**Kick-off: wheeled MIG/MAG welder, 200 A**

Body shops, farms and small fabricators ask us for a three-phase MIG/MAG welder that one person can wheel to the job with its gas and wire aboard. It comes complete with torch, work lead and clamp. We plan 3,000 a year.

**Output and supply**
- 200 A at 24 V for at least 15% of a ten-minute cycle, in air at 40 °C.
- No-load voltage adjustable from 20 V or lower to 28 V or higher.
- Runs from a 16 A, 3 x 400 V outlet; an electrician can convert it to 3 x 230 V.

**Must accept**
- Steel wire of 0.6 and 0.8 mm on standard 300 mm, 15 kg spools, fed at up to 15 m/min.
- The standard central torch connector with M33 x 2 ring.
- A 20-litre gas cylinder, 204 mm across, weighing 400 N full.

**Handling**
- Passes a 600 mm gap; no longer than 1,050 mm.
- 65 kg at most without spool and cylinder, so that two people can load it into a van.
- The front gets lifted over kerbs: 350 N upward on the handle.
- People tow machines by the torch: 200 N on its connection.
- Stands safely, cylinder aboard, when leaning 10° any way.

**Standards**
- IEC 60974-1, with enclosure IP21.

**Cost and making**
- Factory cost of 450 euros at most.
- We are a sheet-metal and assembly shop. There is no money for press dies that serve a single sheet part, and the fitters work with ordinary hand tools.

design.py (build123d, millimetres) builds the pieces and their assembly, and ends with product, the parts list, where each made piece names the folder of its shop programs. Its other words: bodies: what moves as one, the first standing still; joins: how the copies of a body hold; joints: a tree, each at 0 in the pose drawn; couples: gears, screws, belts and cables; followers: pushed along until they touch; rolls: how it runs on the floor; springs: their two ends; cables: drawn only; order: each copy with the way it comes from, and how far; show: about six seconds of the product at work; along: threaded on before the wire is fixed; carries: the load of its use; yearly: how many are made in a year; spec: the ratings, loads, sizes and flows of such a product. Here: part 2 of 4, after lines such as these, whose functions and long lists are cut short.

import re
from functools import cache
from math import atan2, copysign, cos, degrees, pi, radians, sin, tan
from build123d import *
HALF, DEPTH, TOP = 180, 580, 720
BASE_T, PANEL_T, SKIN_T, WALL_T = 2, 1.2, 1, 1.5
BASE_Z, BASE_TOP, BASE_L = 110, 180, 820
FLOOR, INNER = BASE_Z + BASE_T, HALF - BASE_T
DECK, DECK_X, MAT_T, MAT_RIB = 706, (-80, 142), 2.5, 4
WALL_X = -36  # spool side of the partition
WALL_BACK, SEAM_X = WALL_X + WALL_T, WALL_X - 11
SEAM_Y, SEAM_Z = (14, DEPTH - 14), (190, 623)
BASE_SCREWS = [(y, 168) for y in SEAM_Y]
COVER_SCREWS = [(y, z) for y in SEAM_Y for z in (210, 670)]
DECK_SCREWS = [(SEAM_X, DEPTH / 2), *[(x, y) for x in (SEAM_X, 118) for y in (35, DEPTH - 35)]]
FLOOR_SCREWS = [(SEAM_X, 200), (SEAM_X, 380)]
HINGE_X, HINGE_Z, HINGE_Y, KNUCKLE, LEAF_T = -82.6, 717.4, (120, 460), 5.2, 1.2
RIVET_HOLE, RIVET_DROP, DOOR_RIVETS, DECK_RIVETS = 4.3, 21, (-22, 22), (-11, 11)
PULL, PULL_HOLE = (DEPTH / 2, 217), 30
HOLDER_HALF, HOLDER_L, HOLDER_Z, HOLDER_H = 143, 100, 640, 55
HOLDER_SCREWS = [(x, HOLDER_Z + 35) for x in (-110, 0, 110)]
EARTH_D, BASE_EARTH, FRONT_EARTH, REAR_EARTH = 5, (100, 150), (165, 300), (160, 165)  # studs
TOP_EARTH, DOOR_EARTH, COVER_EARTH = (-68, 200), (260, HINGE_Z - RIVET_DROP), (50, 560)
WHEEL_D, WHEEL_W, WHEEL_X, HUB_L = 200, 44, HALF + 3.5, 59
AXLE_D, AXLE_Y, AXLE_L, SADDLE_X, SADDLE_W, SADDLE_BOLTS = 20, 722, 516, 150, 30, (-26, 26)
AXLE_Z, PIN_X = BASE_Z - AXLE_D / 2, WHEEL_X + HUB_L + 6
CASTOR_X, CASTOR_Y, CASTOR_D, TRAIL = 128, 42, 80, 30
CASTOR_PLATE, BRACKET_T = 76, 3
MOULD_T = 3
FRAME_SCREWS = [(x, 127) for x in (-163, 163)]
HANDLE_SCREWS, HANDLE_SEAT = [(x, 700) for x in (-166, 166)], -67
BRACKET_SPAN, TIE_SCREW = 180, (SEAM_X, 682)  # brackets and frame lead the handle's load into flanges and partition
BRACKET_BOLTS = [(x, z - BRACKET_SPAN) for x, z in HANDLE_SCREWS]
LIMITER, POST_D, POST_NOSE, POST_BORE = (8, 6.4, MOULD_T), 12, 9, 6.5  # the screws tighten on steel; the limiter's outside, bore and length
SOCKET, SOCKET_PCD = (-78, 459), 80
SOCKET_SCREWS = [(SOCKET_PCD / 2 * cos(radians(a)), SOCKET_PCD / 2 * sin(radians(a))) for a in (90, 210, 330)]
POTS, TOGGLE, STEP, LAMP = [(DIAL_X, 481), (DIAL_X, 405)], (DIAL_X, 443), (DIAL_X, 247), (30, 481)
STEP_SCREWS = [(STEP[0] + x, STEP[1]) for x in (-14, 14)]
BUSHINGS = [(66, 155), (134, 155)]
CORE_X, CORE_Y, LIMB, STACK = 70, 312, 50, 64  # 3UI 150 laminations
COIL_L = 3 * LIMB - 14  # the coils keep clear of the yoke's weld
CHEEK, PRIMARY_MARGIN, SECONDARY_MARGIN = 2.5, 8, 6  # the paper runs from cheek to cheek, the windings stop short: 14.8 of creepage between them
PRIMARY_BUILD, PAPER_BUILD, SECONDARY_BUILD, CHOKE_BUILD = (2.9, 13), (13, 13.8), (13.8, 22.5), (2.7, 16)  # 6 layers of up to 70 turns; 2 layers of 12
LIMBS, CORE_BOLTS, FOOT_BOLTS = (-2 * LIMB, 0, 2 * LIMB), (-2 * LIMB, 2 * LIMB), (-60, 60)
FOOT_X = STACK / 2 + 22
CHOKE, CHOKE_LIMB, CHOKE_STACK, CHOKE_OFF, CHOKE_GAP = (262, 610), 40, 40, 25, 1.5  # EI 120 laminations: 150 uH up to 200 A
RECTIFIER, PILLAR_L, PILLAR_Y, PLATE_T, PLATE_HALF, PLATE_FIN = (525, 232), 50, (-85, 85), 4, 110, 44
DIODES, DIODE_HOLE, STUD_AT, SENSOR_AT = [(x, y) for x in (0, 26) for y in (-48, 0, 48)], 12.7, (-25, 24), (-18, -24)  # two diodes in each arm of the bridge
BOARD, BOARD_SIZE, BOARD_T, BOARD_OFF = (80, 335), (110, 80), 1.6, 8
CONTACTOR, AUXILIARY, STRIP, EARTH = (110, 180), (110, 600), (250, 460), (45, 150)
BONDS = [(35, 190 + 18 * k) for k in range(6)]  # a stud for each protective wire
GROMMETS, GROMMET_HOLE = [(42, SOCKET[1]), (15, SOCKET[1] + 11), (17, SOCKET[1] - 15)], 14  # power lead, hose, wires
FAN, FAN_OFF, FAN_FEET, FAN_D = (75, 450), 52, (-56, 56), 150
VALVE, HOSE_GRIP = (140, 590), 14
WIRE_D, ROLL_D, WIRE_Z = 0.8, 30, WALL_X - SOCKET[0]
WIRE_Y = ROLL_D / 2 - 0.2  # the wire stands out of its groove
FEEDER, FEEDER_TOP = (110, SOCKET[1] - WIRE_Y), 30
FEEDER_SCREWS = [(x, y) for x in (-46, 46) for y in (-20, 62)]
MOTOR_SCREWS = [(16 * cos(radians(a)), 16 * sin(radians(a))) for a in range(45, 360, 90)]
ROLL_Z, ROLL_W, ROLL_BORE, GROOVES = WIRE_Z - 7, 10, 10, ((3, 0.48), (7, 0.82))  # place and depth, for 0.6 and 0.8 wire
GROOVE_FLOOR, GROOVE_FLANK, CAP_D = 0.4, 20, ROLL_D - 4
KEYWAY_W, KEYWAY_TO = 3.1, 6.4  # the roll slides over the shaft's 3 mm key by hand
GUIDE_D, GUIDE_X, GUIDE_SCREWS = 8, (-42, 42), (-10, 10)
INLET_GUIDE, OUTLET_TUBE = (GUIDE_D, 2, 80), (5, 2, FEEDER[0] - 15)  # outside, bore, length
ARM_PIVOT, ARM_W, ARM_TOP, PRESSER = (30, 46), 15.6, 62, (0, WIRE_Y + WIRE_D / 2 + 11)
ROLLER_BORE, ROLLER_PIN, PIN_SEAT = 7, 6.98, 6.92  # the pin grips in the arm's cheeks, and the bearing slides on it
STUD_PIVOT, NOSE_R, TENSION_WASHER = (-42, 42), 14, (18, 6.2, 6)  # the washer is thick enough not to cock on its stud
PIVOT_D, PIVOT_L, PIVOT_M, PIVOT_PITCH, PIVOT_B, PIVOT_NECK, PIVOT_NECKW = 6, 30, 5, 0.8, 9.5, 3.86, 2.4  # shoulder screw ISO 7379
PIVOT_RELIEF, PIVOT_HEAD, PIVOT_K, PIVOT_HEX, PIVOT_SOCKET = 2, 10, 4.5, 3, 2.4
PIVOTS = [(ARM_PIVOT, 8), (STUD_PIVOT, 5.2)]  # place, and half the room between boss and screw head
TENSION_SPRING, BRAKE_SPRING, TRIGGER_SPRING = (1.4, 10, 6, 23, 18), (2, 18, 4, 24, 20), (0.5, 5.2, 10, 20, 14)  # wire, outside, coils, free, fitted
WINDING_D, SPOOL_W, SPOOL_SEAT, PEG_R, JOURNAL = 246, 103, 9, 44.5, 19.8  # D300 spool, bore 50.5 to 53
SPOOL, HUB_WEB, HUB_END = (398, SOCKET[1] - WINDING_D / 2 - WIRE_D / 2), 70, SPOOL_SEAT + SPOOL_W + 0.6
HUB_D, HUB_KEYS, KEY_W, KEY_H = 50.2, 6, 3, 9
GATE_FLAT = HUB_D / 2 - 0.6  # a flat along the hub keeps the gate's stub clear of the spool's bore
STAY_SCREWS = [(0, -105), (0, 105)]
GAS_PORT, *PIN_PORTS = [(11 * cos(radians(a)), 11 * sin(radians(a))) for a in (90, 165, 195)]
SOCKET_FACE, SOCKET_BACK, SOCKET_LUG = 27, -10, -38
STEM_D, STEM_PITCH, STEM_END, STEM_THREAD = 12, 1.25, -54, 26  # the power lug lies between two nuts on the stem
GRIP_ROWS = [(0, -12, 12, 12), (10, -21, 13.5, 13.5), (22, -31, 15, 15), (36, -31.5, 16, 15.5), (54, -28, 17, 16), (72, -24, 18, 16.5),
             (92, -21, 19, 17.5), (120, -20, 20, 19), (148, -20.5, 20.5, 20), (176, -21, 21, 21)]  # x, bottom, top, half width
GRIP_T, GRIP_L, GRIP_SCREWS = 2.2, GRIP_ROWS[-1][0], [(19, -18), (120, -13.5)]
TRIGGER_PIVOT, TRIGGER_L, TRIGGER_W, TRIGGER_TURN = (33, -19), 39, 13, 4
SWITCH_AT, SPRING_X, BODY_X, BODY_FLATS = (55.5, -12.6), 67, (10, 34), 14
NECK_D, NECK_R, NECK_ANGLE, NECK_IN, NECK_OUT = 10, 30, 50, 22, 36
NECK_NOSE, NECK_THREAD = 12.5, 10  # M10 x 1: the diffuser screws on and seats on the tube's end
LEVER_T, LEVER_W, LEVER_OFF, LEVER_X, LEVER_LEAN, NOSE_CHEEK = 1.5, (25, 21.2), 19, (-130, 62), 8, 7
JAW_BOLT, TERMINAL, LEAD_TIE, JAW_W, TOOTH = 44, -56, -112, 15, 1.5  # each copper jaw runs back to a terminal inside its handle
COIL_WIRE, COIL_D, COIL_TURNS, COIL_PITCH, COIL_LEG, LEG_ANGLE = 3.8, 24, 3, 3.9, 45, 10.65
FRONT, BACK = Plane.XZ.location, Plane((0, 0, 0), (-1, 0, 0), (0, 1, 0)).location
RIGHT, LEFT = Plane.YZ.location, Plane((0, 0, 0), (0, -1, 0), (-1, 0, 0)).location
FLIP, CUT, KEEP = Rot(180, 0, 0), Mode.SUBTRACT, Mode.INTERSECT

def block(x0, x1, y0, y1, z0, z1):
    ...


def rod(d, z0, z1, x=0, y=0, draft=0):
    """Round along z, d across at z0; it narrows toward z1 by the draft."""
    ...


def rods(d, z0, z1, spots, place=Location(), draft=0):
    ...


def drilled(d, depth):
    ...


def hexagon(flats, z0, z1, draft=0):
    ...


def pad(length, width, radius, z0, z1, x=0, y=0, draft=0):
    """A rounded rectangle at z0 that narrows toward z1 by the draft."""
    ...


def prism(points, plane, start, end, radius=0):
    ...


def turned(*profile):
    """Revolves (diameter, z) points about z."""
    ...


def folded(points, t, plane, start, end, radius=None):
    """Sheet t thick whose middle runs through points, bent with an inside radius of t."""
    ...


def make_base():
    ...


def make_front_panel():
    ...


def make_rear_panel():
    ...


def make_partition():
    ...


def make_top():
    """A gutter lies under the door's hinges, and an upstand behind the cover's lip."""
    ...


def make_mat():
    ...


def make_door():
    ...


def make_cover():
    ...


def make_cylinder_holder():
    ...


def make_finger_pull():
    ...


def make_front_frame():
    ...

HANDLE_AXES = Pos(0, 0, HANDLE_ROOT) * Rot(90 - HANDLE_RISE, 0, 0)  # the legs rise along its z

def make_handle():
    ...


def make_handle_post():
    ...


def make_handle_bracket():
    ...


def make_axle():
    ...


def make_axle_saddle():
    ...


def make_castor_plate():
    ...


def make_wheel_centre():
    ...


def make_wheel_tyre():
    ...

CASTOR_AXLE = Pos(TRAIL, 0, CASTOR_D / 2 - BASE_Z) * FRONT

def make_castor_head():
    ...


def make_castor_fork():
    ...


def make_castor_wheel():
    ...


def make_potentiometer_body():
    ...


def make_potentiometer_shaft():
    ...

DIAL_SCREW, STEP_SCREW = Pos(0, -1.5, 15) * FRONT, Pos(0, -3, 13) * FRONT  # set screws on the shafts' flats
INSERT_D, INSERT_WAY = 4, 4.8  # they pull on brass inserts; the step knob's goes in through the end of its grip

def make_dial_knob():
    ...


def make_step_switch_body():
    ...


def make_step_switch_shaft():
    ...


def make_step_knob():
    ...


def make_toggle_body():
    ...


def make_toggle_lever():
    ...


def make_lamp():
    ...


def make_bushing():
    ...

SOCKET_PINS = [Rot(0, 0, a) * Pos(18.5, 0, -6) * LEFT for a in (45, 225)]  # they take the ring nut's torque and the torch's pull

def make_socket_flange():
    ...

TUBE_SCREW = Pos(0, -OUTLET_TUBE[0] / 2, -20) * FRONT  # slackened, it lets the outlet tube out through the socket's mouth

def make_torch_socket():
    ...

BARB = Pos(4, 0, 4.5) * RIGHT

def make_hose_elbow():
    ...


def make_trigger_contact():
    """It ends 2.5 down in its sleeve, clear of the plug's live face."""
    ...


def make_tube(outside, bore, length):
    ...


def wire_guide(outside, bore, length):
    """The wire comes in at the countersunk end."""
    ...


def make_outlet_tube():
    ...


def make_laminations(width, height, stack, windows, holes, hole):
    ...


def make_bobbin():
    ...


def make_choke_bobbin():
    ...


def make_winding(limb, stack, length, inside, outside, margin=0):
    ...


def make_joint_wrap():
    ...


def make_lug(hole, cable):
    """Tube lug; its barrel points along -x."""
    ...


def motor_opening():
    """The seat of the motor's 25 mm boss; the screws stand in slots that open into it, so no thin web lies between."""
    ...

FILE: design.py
def make_feeder_body():
    t, top = MOULD_T, FEEDER_TOP
    seats = [(at, WIRE_Z - half, WIRE_Z + half - PIVOT_L) for at, half in PIVOTS]  # place, top of the boss, seat of the nut
    with BuildPart() as body:
        add(pad(116, 106, 10, 0, top, 0, 21, 1))
        fillet(body.edges().group_by(Axis.Z)[-1], 4)
        add([pad(11, 30, 5.4, top, WIRE_Z - 0.2, x, WIRE_Y, 1) for x in GUIDE_X] + [rod(14, top, z, *at, 1) for at, z, _ in seats])
        add(pad(116 - 2 * t, 106 - 2 * t, 10 - t, 0, top - t, 0, 21, 1).cut(
            *rods(9, 0, top, FEEDER_SCREWS, draft=-0.6), *[rod(13, nut - 3, top, *at, -1) for at, _, nut in seats]), mode=CUT)
        add([motor_opening(), *rods(3.5, 0, top - t, FEEDER_SCREWS, draft=0.55)], mode=CUT)
        for at, z, nut in seats:
            add([Pos(*at) * hexagon(8.2, nut - 3, nut), rod(6.1, z, nut, *at, -0.55)], mode=CUT)
        for x in GUIDE_X:
            add([RIGHT * rod(GUIDE_D, x - 6, x + 6, WIRE_Y, WIRE_Z), pad(5, 11, 1, top - t, WIRE_Z - 7, x, WIRE_Y, 1)], mode=CUT)
            add(rods(2.9, WIRE_Z, top - t, [(x, WIRE_Y + y) for y in GUIDE_SCREWS], draft=0.55), mode=CUT)
    return body.part


def make_guide_clamp():
    with BuildPart() as clamp:
        add([pad(11, 30, 5.4, 0.2, 4, draft=1), RIGHT * rod(GUIDE_D + 5, -5.4, 5.4)])
        add(pad(11, 30, 5.4, 0.2, 8, draft=1), mode=KEEP)
        add([RIGHT * rod(GUIDE_D, -6, 6), *rods(3.8, 0, 4, [(0, y) for y in GUIDE_SCREWS])], mode=CUT)
    return clamp.part


def make_inlet_guide():
    return wire_guide(*INLET_GUIDE)


def make_feed_motor():
    with BuildPart() as motor:
        add([turned((0, -110.5), (13, -110.5), (13, -108.5), (41.8, -108.5), (41.8, -41.5), (42, -41.5), (42, 0), (25, 0), (25, 2.5), (0, 2.5)), *[block(x - 0.3, x + 0.3, -2, 2, -114, -108.5) for x in (-14, 14)]])
        add([rod(12.1, -8, 2.5), *rods(4, -8, 0, MOTOR_SCREWS)], mode=CUT)
    return motor.part


def make_feed_shaft():
    seat = ROLL_Z - FEEDER_TOP + MOULD_T
    with BuildPart() as shaft:
        add([rod(12, -7.9, seat), rod(ROLL_BORE - 0.04, seat, seat + ROLL_W - 0.5), block(3, 6.2, -1.48, 1.48, seat, seat + ROLL_W - 1)])
        add(rod(4, seat - 1, seat + ROLL_W), mode=CUT)
    return shaft.part


def make_drive_roll():
    """Standard 30 x 10 x 10 roll with two 40 degree V grooves."""
    grooves = [(ROLL_D - 2 * deep * (1 - rim), z + s * (GROOVE_FLOOR / 2 + rim * deep * tan(radians(GROOVE_FLANK))))
               for z, deep in GROOVES for s, rim in ((-1, 1), (-1, 0), (1, 0), (1, 1))]
    with BuildPart() as roll:
        add(turned((ROLL_BORE, 0), (ROLL_D - 1, 0), (ROLL_D, 0.5), *grooves, (ROLL_D, ROLL_W - 0.5), (ROLL_D - 1, ROLL_W), (ROLL_BORE, ROLL_W)))
        add(block(0, KEYWAY_TO, -KEYWAY_W / 2, KEYWAY_W / 2, 0, ROLL_W), mode=CUT)
    return roll.part


def make_roll_cap():
    """It stays clear of the pressure roller, and turns its screw by the head."""
    with BuildPart() as cap:
        add([rod(CAP_D, 0, MOULD_T, draft=2), rod(12, MOULD_T, MOULD_T + 3, draft=2)])
        with PolarLocations(8.6, 3, 30):
            add(pad(7.6, 3, 1.2, MOULD_T, 11, draft=2))
        add([rod(4.2, 0, MOULD_T), hexagon(6.91, MOULD_T, MOULD_T + 3)], mode=CUT)
    return cap.part


NOSE_AT = (STUD_PIVOT[0] - 2.5, ARM_TOP - NOSE_R)  # the tension washer rides up the round nose and drops in past its crest
ARM_FOOT = ROLL_D / 2 + 0.6  # the cheeks reach round the roller's pin almost to the drive roll
ARM_SIDE = [(NOSE_AT[0] - NOSE_R * cos(radians(17)), NOSE_AT[1] + NOSE_R * sin(radians(17))), (-30, 52), (-9, ARM_FOOT), (9, ARM_FOOT), (22, 35), (39, 37), (40, ARM_TOP), (NOSE_AT[0], ARM_TOP)]


def make_pressure_arm():
    def across(half, lean, top):
        return prism([(top, WIRE_Z - half), (top, WIRE_Z + half), (15, WIRE_Z + half - lean), (15, WIRE_Z - half + lean)], Plane.YZ, -60, 60)

    with BuildPart() as arm:
        with BuildSketch(Plane.XY.offset(FEEDER_TOP)) as side:
            with BuildLine():
                Polyline(*ARM_SIDE)
                RadiusArc(ARM_SIDE[0], ARM_SIDE[-1], NOSE_R)
            make_face()
            fillet([v for v in side.vertices() if v.Y < ARM_TOP - 1 and v.X > NOSE_AT[0]], 5)
        extrude(amount=2 * ARM_W, dir=(0, 0, 1))
        add(across(ARM_W / 2, 0.45, ARM_TOP), mode=KEEP)
        add(across(4.3, -0.45, ARM_TOP - 3.5), mode=CUT)
        add(Pos(STUD_PIVOT[0] - 5.8, ARM_TOP, WIRE_Z) * FRONT * pad(30, 8.5, 4.1, -1, 5, -5, draft=-0.6), mode=CUT)  # fork for the tension stud
        add([rod(6.2, 0, 60, *ARM_PIVOT), rod(PIN_SEAT, 0, 60, *PRESSER)], mode=CUT)
    return arm.part


STUD_DROP, STUD_L = 2, 58
STUD_STEP = ARM_TOP - STUD_PIVOT[1] - STUD_DROP
STUD_PROFILE = [(4.6, STUD_L), (6, STUD_L - 0.7), (6, STUD_STEP), (8, STUD_STEP), (8, 7), (10, 7), (10, -6.5), (9, -7)]


def make_tension_stud():
    with BuildPart() as stud:
        add(turned((0, STUD_L), *STUD_PROFILE, (0, -7)))
        add(FRONT * rod(6.1, -6, 6), mode=CUT)
    return stud.part


def make_tension_washer():
    return make_tube(*TENSION_WASHER)


def make_tension_knob():
    """The spring presses its floor against the nut."""
    with BuildPart() as knob:
        add(turned((6.6, 0), (15.4, 0), (16, 11), (20, 11), (20.6, -3), (25.6, -3), (25, 12), (22, 14), (6.6, 14)))
        with PolarLocations(13.4, 10):
            add(rod(3, -1, 15, draft=-1.5), mode=CUT)
        add([hexagon(9.91, MOULD_T, 6), hexagon(10.2, 6, 14, -1)], mode=CUT)
    return knob.part


def make_coil_spring(wire, outside, coils, free, fitted):
    return make_tube(outside, outside - 2 * wire, fitted)


# ---- Spool holder
SPINDLE_PROFILE = [(8, 113), (10, 112), (10, 77), (7.6, 77), (7.6, 74), (JOURNAL, 74), (JOURNAL, 3), (9.4, 3), (9.4, 0), (12, 0), (12, -19), (10, -20)]


def make_spindle():
    return turned((0, 113), *SPINDLE_PROFILE, (0, -20))


def make_spindle_stay():
    t, x = BASE_T, 29
    with BuildPart() as stay:
        add(folded([(-x, 16), (-x, t / 2), (x, t / 2), (x, 16)], t, Plane.XZ, -120, 120))
        add([rod(12.5, 0, t), *rods(3.4, 0, t, STAY_SCREWS)], mode=CUT)
    return stay.part


def make_hub_flange():
    z = SPOOL_SEAT
    with BuildPart() as key:  # the keys drive the hub, and stand out of its tapered root to centre the spool
        add(pad(10, KEY_W, 0.5, z, z + KEY_H, 22, 0, 1))
        add(turned((39, z), (HUB_D, z), (HUB_D - 0.2, z + 5), (47.6, z + KEY_H), (39.6, z + KEY_H)), mode=KEEP)
    with BuildPart() as flange:
        with BuildSketch(Plane.XY.offset(z - 3)):
            Circle(33)
            with Locations((0, -PEG_R)):
                Circle(8)
            make_hull()
        extrude(amount=3)
        add([rod(26, z, z + 12, draft=1), turned((37, z), (42.4, z), (42, z + 6), (37.4, z + 6))])
        add(Pos(0, -PEG_R) * turned((0, z), (9.4, z), (9, z + 12), (3.6, z + 17), (0, z + 17)))  # its point finds the spool's drive hole
        with PolarLocations(0, HUB_KEYS):
            add(key.part)
        add([rod(JOURNAL + 0.3, z - 3, z + 12, draft=-0.5), rod(4.4, z - 3, z + 11.5, 0, -PEG_R, 1)], mode=CUT)
    return flange.part


def hub_slots():
    return [pad(12, 2, 0.5, HUB_END - 32, HUB_END + 12, x, y, -1) for x in (-22, 22) for y in (-7.5, 7.5)]


def make_spool_hub():
    z0, web, z1 = SPOOL_SEAT, HUB_WEB, HUB_END
    with BuildPart() as catches:
        add(turned((45.2, z1), (55, z1), (55, z1 + 1), (49, z1 + 10), (45.4, z1 + 10)))
        add(block(-30, 30, -7.5, 7.5, z1, z1 + 10), mode=KEEP)
    with BuildPart() as hub:
        add(turned((42.8, z0), (48.3, z0), (HUB_D, z1), (45.2, z1), (44.4, web + 3), (26.2, web + 3), (26, web + 5), (JOURNAL + 0.3, web + 5),
                   (JOURNAL + 0.6, web - 8), (25.6, web - 8), (26, web), (41.7, web)))
        add(catches.part)
        add([*hub_slots(), prism([(GATE_FLAT, z1), (GATE_FLAT - 0.95, z0), (HUB_D, z0), (HUB_D, z1)], Plane.YZ, -7, 7)], mode=CUT)
        with PolarLocations(22, HUB_KEYS):
            add(pad(10, KEY_W + 0.4, 0.5, z0, z0 + KEY_H + 0.3, draft=1), mode=CUT)
    return hub.part


def make_wire_spool():
    z0, z1 = SPOOL_SEAT, SPOOL_SEAT + SPOOL_W
    return turned((50.5, z0), (300, z0), (300, z0 + 6), (WINDING_D, z0 + 6), (WINDING_D, z1 - 6), (300, z1 - 6), (300, z1), (50.5, z1)).cut(rod(11, z0, z0 + 20, 0, -PEG_R))


# ---- Torch
@cache
def grip_body(inset):
    """One half of the grip's body; as a room it reaches past the parting and the open rear end."""
    sections, drop = [], 1 if inset > 0 else 0
    for x, y0, y1, wide in GRIP_ROWS:
        mid, high, power = (y0 + y1) / 2, (y1 - y0) / 2 - inset * (1.25 if x < 20 else 1), 2 / (2.6 - 0.6 * (x / GRIP_L) ** 2)
        x += inset * (x == 0) + drop * (x == GRIP_L)
        turns = [(cos(k * pi / 12), abs(sin(k * pi / 12))) for k in range(13)]
        points = [(x, mid + high * copysign(abs(c) ** power, c) * (1 - 0.02 * s), (wide - inset + drop) * round(s, 9) ** power - drop) for c, s in turns]
        sections.append(Wire([Edge.make_spline([Vector(p) for p in points]), Edge.make_line(points[-1], points[0])]))
    return Solid.make_loft(sections)


def grip_openings():
    x, y = TRIGGER_PIVOT
    return [RIGHT * rod(14.2, -1, GRIP_T + 1), pad(TRIGGER_L + 5, 20, 1, -1, TRIGGER_W / 2 + 0.4, x + TRIGGER_L / 2 - 2, y - 10.5, 1)]


def grip_half(bosses, holes):
    (x0, x1), (px, py) = BODY_X, TRIGGER_PIVOT
    end = px + TRIGGER_L
    with BuildPart() as inside:
        add([pad(1.6, 32, 0.3, 0, 20, x, 4, -0.6) for x in (x0 - 1, x0 + 4, x1 - 6, x1 + 1)])
        add([pad(5, 5, 0.3, 0, 20, end + 3.2, py - 4.5, -0.6), pad(13, 1.8, 0.3, 0, 20, end - 1.5, py + 4.05, -0.6)])  # the trigger's stops
        add(pad(16, 1.4, 0.3, 0, 20, SWITCH_AT[0] + 2, -8.7, -0.6))  # it keeps the welding cable off the switch
        add([rod(7, TRIGGER_W / 2 + 0.3, 20, px, py, -1), pad(12, 2.4, 0.3, 3, 20, *SWITCH_AT, -0.6), *bosses])
        add(grip_body(GRIP_T / 2), mode=KEEP)
    with BuildPart() as panels:
        add([prism([(20, -8), (30, 7), (68, 10), (62, -14), (34, -20)], Plane.XY, 5, 30, 4), prism([(84, -12), (84, 12), (166, 14), (166, -14)], Plane.XY, 5, 30, 8)])
        add(grip_body(-0.6), mode=KEEP)
    with BuildPart() as half:
        add([grip_body(0), panels.part])
        add(grip_body(GRIP_T), mode=CUT)
        collar = turned((32, GRIP_L - 2.2), (40, GRIP_L - 2.2), (40, GRIP_L), (35.8, GRIP_L), (35.8, GRIP_L + 4.1), (37, GRIP_L + 4.1), (37, GRIP_L + 6), (35.6, GRIP_L + 8), (32, GRIP_L + 8))
        add(RIGHT * collar & block(0, 200, -30, 30, 0, 30))
        add(grip_openings(), mode=CUT)
        add(inside.part)
        add([RIGHT * rod(NECK_D + 0.4, x0 - 3, x0), RIGHT * hexagon(BODY_FLATS + 0.2, x0 + 1, x1 - 1), RIGHT * rod(12.4, x1, x1 + 3), rod(3.3, 0, 11, px, py), *holes], mode=CUT)
        add(block(end, end + 4.4, py - 2, py + 2, 0, 4.3), mode=CUT)
    return half.part


def make_near_grip():
    with BuildPart() as grip:
        add(grip_half(rods(6.4, 0, 20, GRIP_SCREWS, draft=-0.6), rods(2.4, 0, 11, GRIP_SCREWS, draft=0.6)))
        add(rods(1.9, 0, 4, [(SWITCH_AT[0] + x, SWITCH_AT[1]) for x in (-3.25, 3.25)]))
    return grip.part

def make_far_grip():
    return grip_half(rods(9.4, 0, 20, GRIP_SCREWS, draft=-0.6), rods(3.2, 0, 4, GRIP_SCREWS) + rods(6, 4, 25, GRIP_SCREWS, draft=-0.6)).mirror(Plane.XY)


def make_trigger():
    """z points down from the pivot."""
    length, half = TRIGGER_L, TRIGGER_W / 2
    with BuildPart() as room:
        add(pad(length, TRIGGER_W - 4, 1, 0, 20, length / 2 - 2, 0, 1))
        add(prism([(-4, 0), (length, 0), (length, 15.5), (-4, 11.5)], Plane.XZ, -half, half), mode=KEEP)
        add([pad(1.6, 12, 0.3, 1.1, 20, SWITCH_AT[0] + 1.5 - TRIGGER_PIVOT[0], 0, -1), pad(1.6, 12, 0.3, 10.85, 20, SPRING_X - TRIGGER_PIVOT[0], 0, -1)], mode=CUT)
        add(rod(3.8, 7, 20, SPRING_X - TRIGGER_PIVOT[0], 0, -1), mode=CUT)
    with BuildPart() as trigger:
        add(pad(length + 4, TRIGGER_W, 2, 0, 20, length / 2 - 2, 0, 1))
        add(prism([(-4, 0), (length, 0), (length, 17.5), (-4, 13.5)], Plane.XZ, -half, half), mode=KEEP)
        add([FRONT * rod(3, -half - 3.5, half + 3.5), pad(5, 8, 0.5, 0, 2, length + 1.5, 0, 1)])
        add([FRONT * rod(2, -4.5, 4.5, x, 13.7 + x * 0.093) for x in range(16, 37, 5)])
        add(room.part.fuse(block(-2, 2, 2 - half, half - 2, -2, 0)), mode=CUT)
    return trigger.part


SWITCH_LEADS = [(0.3, z) for z in (-1.2, 1.2)]  # moulded in at its rear end


def make_trigger_switch():
    with BuildPart() as case:
        add([block(-6.4, 6.4, -5, 1.5, -2.9, 2.9), *rods(1.4, 6.4, 8.4, SWITCH_LEADS, RIGHT)])
        add([*rods(2, -3, 3, [(-3.25, 0), (3.25, 0)]), FRONT * rod(1.7, 0.9, 5, 1.5)], mode=CUT)
    return case.part


def make_grip_ring():
    return turned((37.2, 0.2), (44, 0.2), (43.8, 3), (43, 3.6), (42.8, 6), (42, 6.6), (41.8, 9), (41, 9.6), (40.6, 13), (28, 13), (28, 10.5), (37, 10.5), (37.1, 4), (36, 4), (36, 3))


SLEEVE_BORE = [(15, 50.5), (15.1, 49), (18.4, 46), (21.6, 0)]


def make_cable_sleeve():
    with BuildPart() as sleeve:
        add(turned(*SLEEVE_BORE, (34, 0), (34, 2.5), (27.4, 2.5), (24, 46), (25.6, 47), (25.6, 49.5), (24, 50.5)))
        add(make_tube(36.8, 30, 2.5) & block(-3, 3, -20, 20, 0, 2.5))  # lugs that catch in the plug housing
    return sleeve.part


BODY_PROFILE = [(11, BODY_X[1] + 14), (12, BODY_X[1] + 13), (12, BODY_X[1] - 0.2)]


def make_torch_body():
    x0, x1 = BODY_X
    with BuildPart() as body:
        add([hexagon(BODY_FLATS, x0 + 0.2, x1 - 0.2), turned((0, x1 + 14), *BODY_PROFILE, (0, x1 - 0.2))])
        add([rod(6, x0, x1 + 14), rod(NECK_D + 0.1, x0, NECK_IN - 2)], mode=CUT)
    return body.part


NECK_BEND = Pos(-2, -NECK_R) * Rot(0, 0, NECK_ANGLE) * Pos(0, NECK_R)
NECK_END = NECK_BEND * Pos(-NECK_OUT, 0) * Rot(0, -90, 0)


def neck_tube(outside, bore, start, short):
    with BuildPart() as tube:
        with BuildLine():
            Line((start, 0), (-2, 0))
            bend = JernArc((-2, 0), (-1, 0), NECK_R, NECK_ANGLE)
            Line(bend @ 1, bend @ 1 + (bend % 1) * (NECK_OUT - short))
        with BuildSketch(Plane.YZ.offset(start)):
            Circle(outside / 2)
            Circle(bore / 2, mode=CUT)
        sweep()
    return tube.part


def make_neck():
    return neck_tube(NECK_D, NECK_D - 4, NECK_IN - 2, -NECK_NOSE)


DIFFUSER_PROFILE = [(9, 28), (10, 27.5), (10, 14.5), (12.5, 13.5), (12.5, 3)]
DIFFUSER_RELIEF, GAS_HOLES = (NECK_D + 0.2, NECK_NOSE - 2), 16
DIFFUSER_FLATS, TIP_FLATS = (9, 21), (7, 34)  # for a spanner: across, from
INSULATOR_PROFILE = [(14.6, 3), (15.8, 2), (15.8, 0), (13.2, 0), (13.2, -1.4), (15.8, -1.4), (15.8, -6), (19, -6), (19, -11), (17, -12)]
NOZZLE_PROFILE = [(14.6, 48), (19, 26), (19, -6)]
NOZZLE_BORE, NOZZLE_RINGS = [(17, -6), (16, -5), (16, 24), (12, 48)], (-1, 3)
TIP_PROFILE = [(4, 45), (8, 39), (8, 28), (4.6, 28), (4.6, 26.5), (6, 26.5), (6, 20.7), (4.6, 20)]


def flats(across, start):
    return [block(-10, 10, y, y + 5, start, start + 20) for y in (across / 2, -across / 2 - 5)]


def make_diffuser():
    (relief, run_out), foot = DIFFUSER_RELIEF, DIFFUSER_PROFILE[-1][1]
    with BuildPart() as diffuser:
        add(turned(*DIFFUSER_PROFILE, (NECK_D, foot), (NECK_D, run_out), (relief, run_out), (relief, NECK_NOSE), (5, NECK_NOSE), (5, 18), (6, 18), (6, 28)))
        add([FRONT * rod(2.5, -7, 7, 0, GAS_HOLES), *flats(*DIFFUSER_FLATS)], mode=CUT)
    return diffuser.part


def make_insulator():
    """It lies loose on the neck, shut in between the neck's sleeve and the diffuser."""
    return turned(*INSULATOR_PROFILE, (NECK_D + 0.3, -12), (NECK_D + 0.3, 3))


def make_nozzle_spring():  # an open ring that presses outward
    with BuildPart() as ring:
        with BuildSketch(Plane.XZ), Locations((7.6, -0.7)):
            Circle(0.6)
        revolve(axis=Axis.Z, revolution_arc=330)
    return ring.part


def make_nozzle():
    return turned(*NOZZLE_PROFILE, *NOZZLE_BORE).cut(*[turned((18.2, z - 1), (20, z - 1), (20, z), (18.2, z)) for z in NOZZLE_RINGS])


def make_contact_tip():
    """M6 x 25 for 0.8 mm wire."""
    return turned(*TIP_PROFILE, (2.5, 20), (2.5, 35), (1, 35.5), (1, 45)).cut(*flats(*TIP_FLATS))


# ---- Torch plug: z toward its mouth
PLUG_BACK, PLUG_TAIL, PLUG_SEAT = -43, -61, 27
PLUG_SCREW = Pos(0, PLUG_SEAT / 2, -38) * BACK  # it holds the housing, and is nylon because the block is live
PLUG_PROFILE = [(8.6, 22), (10, 21.3), (10, 14), (8.4, 14), (8.4, 12), (14, 12), (15, 11.5), (15, 0), (30, 0), (30, -6),
                (PLUG_SEAT, -6), (PLUG_SEAT, PLUG_BACK), (12, PLUG_BACK), (12, PLUG_TAIL + 1), (11, PLUG_TAIL)]
PLUG_PINS = [(-x, y) for x, y in PIN_PORTS]
GAS_SLANT = Pos(*GAS_PORT, -3) * Rot(156, 0, 0)
LINER_NUT = (12, 12, 27.5)  # across flats, from, to
SPIGOT_PROFILE = [(4, 9), (5, 8.3), (5, 6.4), (3.5, 6.4), (3.5, 5), (5, 5), (5, -3)]


def make_plug_block():
    with BuildPart() as plug:
        add(turned(*PLUG_PROFILE, (5, PLUG_TAIL), (5, 22)))
        add([*rods(3.2, PLUG_BACK, 0, PLUG_PINS), Pos(*GAS_PORT) * drilled(5.1, 3), GAS_SLANT * rod(2, -1, 24)], mode=CUT)
        add([PLUG_SCREW * rod(5, -7, 0), PLUG_SCREW * drilled(4.2, 8.5)], mode=CUT)
    return plug.part


def make_gas_spigot():
    return turned(*SPIGOT_PROFILE, (2, -3), (2, 9))


def make_liner_nut():
    return hexagon(*LINER_NUT).cut(turned((0, 12), (10, 12), (10, 23.5), (9, 23.5), (9, 25), (3, 25), (3, 28), (0, 28)))


def make_liner_collar():
    return turned((1.6, 14), (4.9, 14), (4.9, 22.8), (8, 22.8), (8, 25), (3, 25), (1.6, 24))


def make_plug_nut(mouth=33, foot=33):
    """Its M33 x 2 thread is tapped after moulding."""
    with BuildPart() as nut:
        add(turned((mouth, 9), (39, 9), (40.4, 8), (41, -4), (48, -6), (47, -32), (42, -32), (41.4, -9.2), (27.4, -9.2), (27.4, -6.2), (30.5, -6.2), (30.7, -2), (foot, -2)))
        with PolarLocations(24.2, 6, 30):
            add(pad(5, 11, 2, -6, -31, draft=2))
    return nut.part


HOUSING_Z, HOUSING_FLATS = (-14, -150), ((-38, -68), (-73, -103), (-108, -138))
HOUSING_BORE = [(PLUG_SEAT + 0.15, HOUSING_Z[0]), (PLUG_SEAT + 0.15, -26), (27.6, -29), (31.6, -35), (33.8, HOUSING_Z[1])]


def housing_room():
    """Three ribs and the screw's pad steady the housing on the block."""
    with BuildPart() as ribs:
        add([pad(15, 10, 0.5, -26, PLUG_BACK - 3, 0, 15, 1), *[Rot(0, 0, a) * pad(2, 10, 0.5, -26, PLUG_BACK, 0, 15, 1) for a in (90, 180, 270)]])
        add(rod(HOUSING_BORE[0][0] + 0.1, -25, PLUG_BACK - 4, draft=-0.5), mode=CUT)
    return turned((0, HOUSING_Z[0]), *HOUSING_BORE, (0, HOUSING_Z[1])) - ribs.part


def make_plug_housing():
    z0, z1 = HOUSING_Z
    with BuildPart() as housing:
        add(turned((0, z0), (0, z1), (38, z1), (40, z1 + 2), (40, -35), (32, -28), (32, z0)))
        add([housing_room(), PLUG_SCREW * rod(5.3, -1, 3), PLUG_SCREW * rod(10.6, 2.5, 8, draft=-1)], mode=CUT)
        for a, b in HOUSING_FLATS:
            with PolarLocations(0, 8, 22.5):
                add(prism([(21, a + 1), (18.6, a - 1.5), (18.6, b + 1.5), (21, b - 1)], Plane.XZ, -10, 10), mode=CUT)
        add([Pos(0, 0, z1 + 4.25) * side * pad(6.8, 2.9, 0.3, 15, 21, draft=-1) for side in (FRONT, BACK)], mode=CUT)  # windows for the sleeve's lugs
    return housing.part


def make_mains_plug():
    return turned((0, 0), (20, 0), (36, 25), (52, 45), (56, 85), (62, 85), (62, 92), (50, 92), (50, 128), (46, 128), (46, 95), (0, 95)).fuse(*rods(5, 95, 125, [(13, 0), (-13, 0), (0, 13), (0, -13)]))


def make_cable_tie():
    return pad(16.6, 32.6, 8.2, -6, 6).cut(pad(15.1, 31.1, 7.5, -6, 6))


# ---- Work clamp: the rivet is the z axis, the jaws point along x
def clamp_lever(width, terminal_hole):
    t, (x0, x1), web = LEVER_T, LEVER_X, -LEVER_OFF
    y, z = web + t / 2, width / 2 - t / 2
    with BuildPart() as lever:
        add(folded([(12, -z), (y, -z), (y, z), (12, z)], t, Plane.YZ, x0, x1))
        with BuildSketch(Plane.XY.offset(-width)) as side:
            Polygon((x0, web), (x1, web), (x1, web + NOSE_CHEEK), (24, web + NOSE_CHEEK), (0, 14), (-30, web + 16), (x0, web + 13), align=None)
            fillet(side.vertices().group_by(Axis.Y)[-1], 9)
            fillet([v for v in side.vertices() if abs(v.X - x0) < 1 and v.Y > web + 1], 8)
        extrude(amount=2 * width, mode=KEEP)
        add([rod(6.2, -width, width), FRONT * rod(6.6, -web - t, -web, JAW_BOLT), FRONT * rod(terminal_hole, -web - t, -web, TERMINAL)], mode=CUT)
    return lever.part


def make_outer_lever():
    return clamp_lever(LEVER_W[0], EARTH_D)


def make_inner_lever():
    return clamp_lever(LEVER_W[1], 6.6).cut(*rods(3.6, 0, LEVER_OFF, [(LEAD_TIE, z) for z in (-3, 3)], FRONT))


def make_jaw():
    t, x, y = LEVER_T, LEVER_X[1] + 2, 1.5 * LEVER_T - LEVER_OFF
    bite = -(x + t / 2) * tan(radians(LEVER_LEAN))
    with BuildPart() as jaw:
        add(folded([(TERMINAL - 9, y), (x, y), (x, bite)], t, Plane.XY, -JAW_W / 2, JAW_W / 2))
        add([prism([(bite, z - TOOTH), (bite - TOOTH, z), (bite, z + TOOTH)], Plane.YZ, x - t, x + t) for z in (-JAW_W / 3, 0, JAW_W / 3)], mode=CUT)
        add(rods(6.6, 0, LEVER_OFF, [(JAW_BOLT, 0), (TERMINAL, 0)], FRONT), mode=CUT)
    return jaw.part


def make_braid_end():
    with BuildPart() as end:
        add([rod(12, 0, 1), block(0, 9, -4, 4, 0, 1), block(8, 14, -4, 4, 0, 4)])
        add(rod(6.5, 0, 1), mode=CUT)
    return end.part


def make_lead_tie():
    """Round the lead and through the handle; z leaves the handle's outer face inward."""
    with BuildPart() as tie:
        for more, mode in ((0.8, Mode.ADD), (0, CUT)):
            with BuildSketch(Plane.YZ):
                with Locations((0, LEVER_T + 4.5)):
                    Circle(4.5 + more)
                with Locations((0, 0.5)):
                    Rectangle(4 + 2 * more, 1 + 2 * more)
                make_hull()
            extrude(amount=1.25, both=True, mode=mode)
    return tie.part


COIL_ANGLE = 360 * COIL_TURNS + 180 - 2 * LEG_ANGLE
COIL_H = COIL_PITCH * COIL_ANGLE / 360
COIL_LEGS = [Rot(0, 0, s * LEG_ANGLE) * Pos(0, -s * COIL_D / 2, -s * COIL_H / 2) for s in (1, -1)]


def make_clamp_spring():
    with BuildPart() as spring:
        add(Pos(0, 0, -(COIL_H + COIL_WIRE) / 2 - 0.02) * make_tube(COIL_D + COIL_WIRE + 0.04, COIL_D - COIL_WIRE - 0.04, COIL_H + COIL_WIRE + 0.04))
        add([leg * RIGHT * rod(COIL_WIRE, -COIL_LEG, 0) for leg in COIL_LEGS])
    return spring.part


# ---- Standard parts
def make_screw(d, length, head, high, point=0):
    """Pan head with a cross recess; a tapping screw has a point."""
    with BuildPart() as screw:
        add(turned((0, -length), (0.2 * d if point else 0.8 * d, -length), (d, (point or 0.1 * d) - length), (d, 0), (head, 0), (head, 0.5 * high), (0.62 * head, high), (0, high)))
        add([Rot(0, 0, a) * block(-0.5 * d, 0.5 * d, -0.1 * d, 0.1 * d, 0.45 * high, high) for a in (0, 90)], mode=CUT)
    return screw.part


def make_cap_screw(d, length, head, high):
    return turned((0, -length), (d, -length), (d, 0), (head, 0), (head, high), (0, high)).cut(hexagon(head / 2, high / 2, high))


def make_pivot_screw():
    down = (Align.CENTER, Align.CENTER, Align.MAX)
    with BuildPart() as screw:
        with Locations((0, 0, PIVOT_L + PIVOT_K)):
            Cylinder(PIVOT_HEAD / 2, PIVOT_K, align=down)
        chamfer(screw.edges().group_by(Axis.Z)[-1], 0.04 * PIVOT_HEAD)
        with BuildSketch(Plane.XY.offset(PIVOT_L + PIVOT_K)):
            RegularPolygon(PIVOT_HEX / 2, 6, major_radius=False)
        extrude(amount=-PIVOT_SOCKET, mode=Mode.SUBTRACT)
        with Locations((0, 0, PIVOT_L)):
            Cylinder(0.47 * PIVOT_D, PIVOT_RELIEF, align=down)
        with Locations((0, 0, PIVOT_L - PIVOT_RELIEF)):
            Cylinder(PIVOT_D / 2, PIVOT_L - PIVOT_RELIEF, align=down)  # the ground shoulder
        chamfer(screw.edges().group_by(Axis.Z)[0], 0.03 * PIVOT_D)
        Cylinder(PIVOT_NECK / 2, PIVOT_NECKW, align=down)
        with Locations((0, 0, -PIVOT_NECKW)):
            Cylinder(PIVOT_M / 2, PIVOT_B - PIVOT_NECKW, align=down)  # the thread, at its major diameter
        chamfer(screw.edges().group_by(Axis.Z)[0], 0.6 * PIVOT_PITCH)
    return screw.part


def make_bolt(length):
    return hexagon(10, 0, 4).fuse(rod(6, -length, 0))


def make_nut(d, flats, high):
    return hexagon(flats, 0, high).cut(rod(d, 0, high))


def make_flange_nut(d, flats, high, flange):
    return turned((d, 0), (flange, 0), (flange, 0.18 * high), (flats, 0.36 * high), (d, 0.36 * high)).fuse(make_nut(d, flats, high))


def make_set_screw():
    return turned((0, 0), (3, 0), (3, -4.64), (2.3, -5), (0, -5)).cut(hexagon(1.5, -2, 0))


def make_grommet():
    with BuildPart() as grommet:
        add(rod(18, 0, 2))
        fillet(grommet.edges(), 0.8)
        add(turned((0, 0), (GROMMET_HOLE, 0), (GROMMET_HOLE, -WALL_T), (15.6, -WALL_T), (12, -WALL_T - 2), (0, -WALL_T - 2)))
        add(rod(10, -WALL_T - 2, 2), mode=CUT)
    return grommet.part


def make_rivet(d, grip, head, high):
    return turned((0, high), (0.6 * head, 0.7 * high), (head, 0), (d, 0), (d, -grip), (head, -grip), (0.6 * head, -grip - 0.7 * high), (0, -grip - high))


def make_hinge_leaf(side, knuckles, rivets):
    """Drawn shut, the pin along y."""
    r = KNUCKLE / 2
    with BuildPart() as leaf:
        add(block(*sorted((side * r, side * (r - LEAF_T))), -30, 30, -30, -r - 0.2))
        for k in knuckles:
            y = 12 * k - 30
            add([FRONT * rod(KNUCKLE, -y - 11.9, -y - 0.1), block(*sorted((side * r, side * (r - LEAF_T))), y + 0.1, y + 11.9, -r - 1, 0)])
        add(FRONT * rod(2.8 if side > 0 else 2.9, -29.9, 29.9), mode=Mode.ADD if side > 0 else CUT)
        add(rods(4.1, -r, r, [(y, -RIVET_DROP) for y in rivets], RIGHT), mode=CUT)
    return leaf.part


# ---- Places
def front(x, z, out=0):
    return Pos(x, -out, z) * FRONT


def back(x, z, out=0):
    return Pos(x, DEPTH + out, z) * BACK


def wall(y, z, out=0):
    """On the partition's electrical side."""
    return Pos(WALL_BACK + out, y, z) * RIGHT


def flank(side, x, y, z):
    return Pos(side * x, y, z) * (RIGHT if side > 0 else LEFT)


def up(z):
    return Pos(0, 0, z)


SIDES = (-1, 1)
WHEELS = [flank(s, WHEEL_X, AXLE_Y, AXLE_Z) for s in SIDES]
CASTORS = [Pos(s * CASTOR_X, CASTOR_Y, BASE_Z) * Rot(0, 0, 90) for s in SIDES]
SADDLE_HOLES = [(s * SADDLE_X, AXLE_Y + y) for s in SIDES for y in SADDLE_BOLTS]
FOOT_HOLES = [(CORE_X + s * FOOT_X, CORE_Y + y) for s in SIDES for y in FOOT_BOLTS]
CORE = Pos(CORE_X, CORE_Y, FLOOR) * RIGHT
CORE_SEATS = [CORE * Pos(x, LIMB / 2, STACK / 2 + BASE_T) for x in CORE_BOLTS]
COILS = [Pos(CORE_X, CORE_Y + y, FLOOR + LIMB) * Rot(0, 0, 90) for y in LIMBS]
CHOKE_MID = CHOKE_OFF + CHOKE_STACK / 2
CHOKE_CORE = wall(*CHOKE, CHOKE_MID) * Pos(0, -1.25 * CHOKE_LIMB)
CHOKE_COIL = CHOKE_CORE * Pos(0, CHOKE_LIMB / 2) * Rot(-90, 0, 0)
THERMOSTAT = wall(CHOKE[0], CHOKE[1] + 12, CHOKE_MID + CHOKE_STACK / 2 + CHOKE_BUILD[1])
PLATES = [wall(*RECTIFIER, PILLAR_L), wall(*RECTIFIER, 2 * PILLAR_L + PLATE_T)]
THERMOSTATS = [THERMOSTAT, Pos(CORE_X + STACK / 2 + SECONDARY_BUILD[1], CORE_Y, FLOOR + LIMB + 110) * RIGHT, PLATES[1] * Pos(*SENSOR_AT, PLATE_T)]  # choke, middle coil, rectifier
PLATE_LUGS = [plate * Pos(*STUD_AT, PLATE_T) * Rot(0, 0, -50) for plate in PLATES]  # their leads rise between coil and plate
BOARD_SEAT = wall(*BOARD, BOARD_OFF - WALL_T)
EARTHS, EARTH_SHEETS = zip(*[(at * Rot(0, 0, turn), t) for at, turn, t in (  # mains, base, core, front, rear, top, door, cover, bonding points
    (wall(*EARTH), -120, WALL_T), (Pos(*BASE_EARTH, FLOOR), 90, BASE_T), (Pos(CORE_X - FOOT_X, CORE_Y, FLOOR + BASE_T), 90, BASE_T),
    (back(*FRONT_EARTH, PANEL_T - DEPTH), 180, PANEL_T), (front(*REAR_EARTH, PANEL_T - DEPTH), 90, PANEL_T), (Pos(*TOP_EARTH, DECK) * FLIP, -90, SKIN_T),
    (Pos(HINGE_X - KNUCKLE / 2 - SKIN_T, *DOOR_EARTH) * LEFT, 180, SKIN_T), (Pos(INNER, *COVER_EARTH) * LEFT, 90, SKIN_T), *[(wall(*at), 180, WALL_T) for at in BONDS])])
FIXINGS = [*[front(*at, MOULD_T) for at in FRAME_SCREWS], *[front(*at, -HANDLE_SEAT) for at in HANDLE_SCREWS]]
KNOB_SCREWS = [*[front(*at) * DIAL_SCREW for at in POTS], front(*STEP) * STEP_SCREW]
FAN_SEAT, VALVE_SEAT = front(*FAN, PANEL_T - DEPTH), back(*VALVE, -PANEL_T)
FAN_MOTOR = FAN_SEAT * up(FAN_OFF)
PORT = front(*SOCKET)
PORT_LUG, PORT_ELBOW = PORT * up(SOCKET_LUG) * Rot(0, 180, 0), PORT * Pos(*GAS_PORT, SOCKET_BACK) * FLIP
HOSE_ENDS = [VALVE_SEAT * up(-44) * FLIP, PORT_ELBOW * BARB * up(0.5)]
TOGGLE_PIVOT, TOGGLE_THROW = front(*TOGGLE, 6.8), 20

FEED, REEL = Pos(WALL_X, *FEEDER) * LEFT, Pos(WALL_X, *SPOOL) * LEFT
FEED_MOTOR, PRESSER_SEAT = FEED * up(FEEDER_TOP - MOULD_T), FEED * Pos(*PRESSER, WIRE_Z - 3.5)
STUD = FEED * Pos(*STUD_PIVOT, WIRE_Z) * Rot(-90, 0, 0)
TENSION_FOOT = STUD * up(ARM_TOP - STUD_PIVOT[1] + TENSION_WASHER[-1])
TENSION_HEAD, BRAKE_FOOT = TENSION_FOOT * up(TENSION_SPRING[-1]), REEL * up(HUB_WEB + 7.5)
BRAKE_HEAD = BRAKE_FOOT * up(BRAKE_SPRING[-1])
TORCH = Pos(-422, -193, 66.5) * Rot(0, 0, -3) * Rot(54, 0, 0)
TORCH_END, NOSE, TRIGGER = TORCH * Pos(GRIP_L, 0) * RIGHT, TORCH * NECK_END, TORCH * Pos(*TRIGGER_PIVOT) * FRONT
SWITCH, TRIGGER_SEAT = TORCH * Pos(*SWITCH_AT), TORCH * Pos(SPRING_X, TRIGGER_PIVOT[1] + 3.15) * FRONT
PLUNGER = SWITCH * Pos(1.5, -3.3) * FRONT
PLUG = Pos(-84, -500, 27.3) * Rot(-2.7, 0, 0) * FRONT * Rot(0, 0, 180)
PLUG_END, MAINS_PLUG = PLUG * up(HOUSING_Z[1] + 5.5) * FLIP, Pos(120, 560, 31) * BACK
CLAMP = Pos(-186, -296, 16.3) * Rot(0, 0, -52) * Rot(-5, -0.9, 0)
LEVERS = [CLAMP * Rot(0, 0, LEVER_LEAN), CLAMP * FLIP * Rot(0, 0, LEVER_LEAN)]
JAW_SEATS = [lever * Pos(JAW_BOLT, -LEVER_OFF) * FRONT for lever in LEVERS]
TERMINALS = [lever * Pos(TERMINAL, -LEVER_OFF) * FRONT for lever in LEVERS]
BRAID_ENDS = [at * up(-2 * LEVER_T) * FLIP for at in TERMINALS]
CLAMP_LUG, LEAD_GRIP = BRAID_ENDS[1] * up(1), LEVERS[1] * Pos(LEAD_TIE, -LEVER_OFF) * FRONT * FLIP
TIE = Pos(-138, -262, 49) * Rot(0, 0, 15) * FRONT

if __name__ == "__main__":
    sheet_screw, m4_screw, bolt = make_screw(4.2, 9.5, 8, 3.49, 3.36), make_screw(4, 8, 8, 3.1), make_bolt(12)
    long_screw, m10_nut = make_screw(4.2, 16, 8, 3.49, 3.36), make_nut(10, 16, 8.4)
    m4_nut, m5_nut, m6_nut = make_flange_nut(4, 7, 4.6, 10), make_flange_nut(5, 8, 5, 11.8), make_flange_nut(6, 10, 6, 14.2)
    m10_washer, m12_washer, m20_washer = make_tube(20, 10.5, 2), make_tube(37, 13, 3), make_tube(37, 21, 3)
    rivet, bobbin, choke_bobbin, sleeve = make_rivet(4, SKIN_T + LEAF_T, 7, 2.4), make_bobbin(), make_choke_bobbin(), make_cable_sleeve()
    assembly = Compound(children=[
        make_base(),  # Base-1
        make_front_panel(),  # Front panel-1
        make_rear_panel(),  # Rear panel-1
        make_partition(),  # Partition-1
        make_top(),  # Top-1
        make_mat(),  # Mat-1
        make_door(),  # Door-1
        make_cover(),  # Cover-1
        make_front_frame(),  # Front frame-1
        HANDLE_AXES * make_handle(),  # Handle-1
        Pos(0, DEPTH, HOLDER_Z) * make_cylinder_holder(),  # Cylinder holder-1
        flank(-1, INNER + SKIN_T, *PULL) * make_finger_pull(),  # Finger pull-1
        *[flank(s, HALF, y, z) * sheet_screw for s in SIDES for y, z in BASE_SCREWS],  # Base screw
        *[flank(1, INNER + SKIN_T, y, z) * sheet_screw for y, z in COVER_SCREWS],  # Cover screw
        *[face(SEAM_X, z) * sheet_screw for face in (front, back) for z in SEAM_Z],  # Seam screw
        *[Pos(x, y, DECK + SKIN_T) * sheet_screw for x, y in DECK_SCREWS],  # Deck screw
        *[Pos(x, y, FLOOR + WALL_T) * sheet_screw for x, y in FLOOR_SCREWS],  # Floor screw
        *[back(x, z, BASE_T) * sheet_screw for x, z in HOLDER_SCREWS],  # Holder screw
        *[back(x, z, PANEL_T - DEPTH) * turned((6, -0.9), (8.7, -0.9), (8.7, 0), (11, 0), (11, 4), (6, 4)) for x, z in FRAME_SCREWS],  # Clinch nut
        *[at * up(-MOULD_T) * make_tube(*LIMITER) for at in FIXINGS[:2]],  # Limiter
        *[at * make_tube(12, 6.4, 1.6) for at in FIXINGS],  # Frame washer
        *[at * up(1.6) * make_cap_screw(6, 12, 10, 6) for at in FIXINGS[:2]],  # Frame screw
        *[at * up(1.6) * make_cap_screw(6, 80, 10, 6) for at in FIXINGS[2:]],  # Handle screw
        *[front(*at) * make_handle_post() for at in HANDLE_SCREWS],  # Handle post
        *[Pos(x, PANEL_T, z - BRACKET_SPAN / 2) * Rot(0, 180 * (x < 0), 0) * make_handle_bracket() for x, z in HANDLE_SCREWS],  # Handle bracket
        *[front(*at) * bolt for at in BRACKET_BOLTS],  # Bracket bolt
        *[back(*at, PANEL_T + BRACKET_T - DEPTH) * m6_nut for at in BRACKET_BOLTS + HANDLE_SCREWS],  # Bracket nut
        back(*TIE_SCREW, -DEPTH) * make_tube(6, 5, -10),  # Tie insert-1
        back(*TIE_SCREW, PANEL_T + WALL_T - DEPTH) * make_screw(5, 12, 9.5, 3.7),  # Tie screw-1
        *[Pos(HINGE_X, y, HINGE_Z) * make_hinge_leaf(1, (0, 2, 4), DECK_RIVETS) for y in HINGE_Y],  # Fixed leaf
        *[Pos(HINGE_X, y, HINGE_Z) * make_hinge_leaf(-1, (1, 3), DOOR_RIVETS) for y in HINGE_Y],  # Door leaf
        *[flank(1, DECK_X[0] + SKIN_T, y + v, HINGE_Z - RIVET_DROP) * rivet for y in HINGE_Y for v in DECK_RIVETS],  # Top rivet
        *[flank(1, HINGE_X - KNUCKLE / 2 + LEAF_T, y + v, HINGE_Z - RIVET_DROP) * rivet for y in HINGE_Y for v in DOOR_RIVETS],  # Door rivet

        flank(1, 0, AXLE_Y, AXLE_Z) * make_axle(),  # Axle-1
        *[Pos(s * SADDLE_X, AXLE_Y, BASE_Z) * make_axle_saddle() for s in SIDES],  # Axle saddle
        *[Pos(x, y, FLOOR) * bolt for x, y in SADDLE_HOLES],  # Saddle bolt
        *[Pos(x, y, BASE_Z - BASE_T) * FLIP * m6_nut for x, y in SADDLE_HOLES],  # Saddle nut
        *[at * make_wheel_centre() for at in WHEELS],  # Wheel centre
        *[at * make_wheel_tyre() for at in WHEELS],  # Wheel tyre
        *[at * up(z) * m20_washer for at in WHEELS for z in (-3.4, HUB_L + 0.4)],  # Wheel washer
        *[Pos(s * PIN_X, AXLE_Y, AXLE_Z - 16) * make_tube(5, 3, 32) for s in SIDES],  # Axle pin
        *[at * make_castor_head() for at in CASTORS],  # Castor head
        *[at * make_castor_fork() for at in CASTORS],  # Castor fork
        *[at * CASTOR_AXLE * make_castor_wheel() for at in CASTORS],  # Castor wheel
        *[at * up(BASE_T) * make_castor_plate() for at in CASTORS],  # Castor plate
        *[at * up(BASE_T + BRACKET_T) * make_flange_nut(10, 15, 10, 21.8) for at in CASTORS],  # Castor nut

        front(*POTS[0]) * make_potentiometer_body(),  # Speed potentiometer-1
        front(*POTS[0]) * make_potentiometer_shaft(),  # Speed shaft-1
        front(*POTS[1]) * make_potentiometer_body(),  # Timer potentiometer-1
        front(*POTS[1]) * make_potentiometer_shaft(),  # Timer shaft-1
        *[front(*at) * make_nut(7, 10, 2) for at in POTS],  # Potentiometer nut
        *[front(*at) * make_dial_knob() for at in POTS],  # Dial knob
        front(*TOGGLE) * make_toggle_body(),  # Timer switch-1
        TOGGLE_PIVOT * Rot(TOGGLE_THROW / 2, 0, 0) * make_toggle_lever(),  # Timer lever-1
        front(*TOGGLE) * make_nut(12, 14, 2),  # Switch nut-1
        front(*STEP) * make_step_switch_body(),  # Step switch-1
        front(*STEP) * make_step_switch_shaft(),  # Step shaft-1
        front(*STEP) * make_step_knob(),  # Step knob-1
        *[at * up(5) * make_tube(INSERT_D, 3, -4) for at in KNOB_SCREWS],  # Knob insert
        *[at * up(5) * make_set_screw() for at in KNOB_SCREWS],  # Knob screw
        *[front(*at) * m4_screw for at in STEP_SCREWS],  # Switch screw
        front(*LAMP) * make_lamp(),  # Lamp-1
        front(*LAMP, -PANEL_T) * FLIP * make_nut(16, 19, 2.5),  # Lamp nut-1
        *[front(*at) * make_bushing() for at in BUSHINGS],  # Cable bushing
        PORT * make_socket_flange(),  # Socket flange-1
        *[PORT * Pos(x, y, 3) * sheet_screw for x, y in SOCKET_SCREWS],  # Flange screw
        PORT * make_torch_socket(),  # Torch socket-1
        *[PORT * Pos(*at) * make_trigger_contact() for at in PIN_PORTS],  # Trigger contact
        *[PORT * Pos(*at, SOCKET_BACK - 1) * make_tube(4.06, 3, SOCKET_FACE - SOCKET_BACK + 1) for at in PIN_PORTS],  # Contact sleeve
        *[PORT * at * make_tube(3, 1.8, 8) for at in SOCKET_PINS],  # Socket pin
        PORT_ELBOW * make_hose_elbow(),  # Hose elbow-1
        *[at * make_tube(7, 4, HOSE_GRIP) for at in HOSE_ENDS],  # Hose end
        *[at * up(0.5) * make_tube(7.7, 6.5, 6) for at in HOSE_ENDS],  # Hose clip
        *[wall(*at) * make_grommet() for at in GROMMETS],  # Grommet
        PORT * up(-2) * FLIP * make_outlet_tube(),  # Outlet tube-1
        PORT * TUBE_SCREW * up(5) * make_set_screw(),  # Tube screw-1
        PORT_LUG * make_lug(13, 9),  # Socket lug-1
        PORT_LUG * up(2) * make_tube(18, 13, 1),  # Socket washer-1
        *[PORT_LUG * up(z) * make_nut(STEM_D, 18, 6) for z in (-6, 3)],  # Socket nut

        CORE * make_laminations(5 * LIMB, 4 * LIMB, STACK, [(x, x + LIMB, LIMB) for x in (-1.5 * LIMB, 0.5 * LIMB)], [(x, LIMB / 2) for x in CORE_BOLTS], 11),  # Core-1
        CORE * Pos(0, 4 * LIMB) * make_laminations(5 * LIMB, LIMB, STACK, [], [], 0),  # Yoke-1
        *[at * end * bobbin for at in COILS for end in (up(0), up(COIL_L) * FLIP)],  # Bobbin
        *[at * make_joint_wrap() for at in COILS],  # Joint wrap
        *[at * make_winding(LIMB, STACK, COIL_L, *PRIMARY_BUILD, PRIMARY_MARGIN) for at in COILS],  # Primary winding
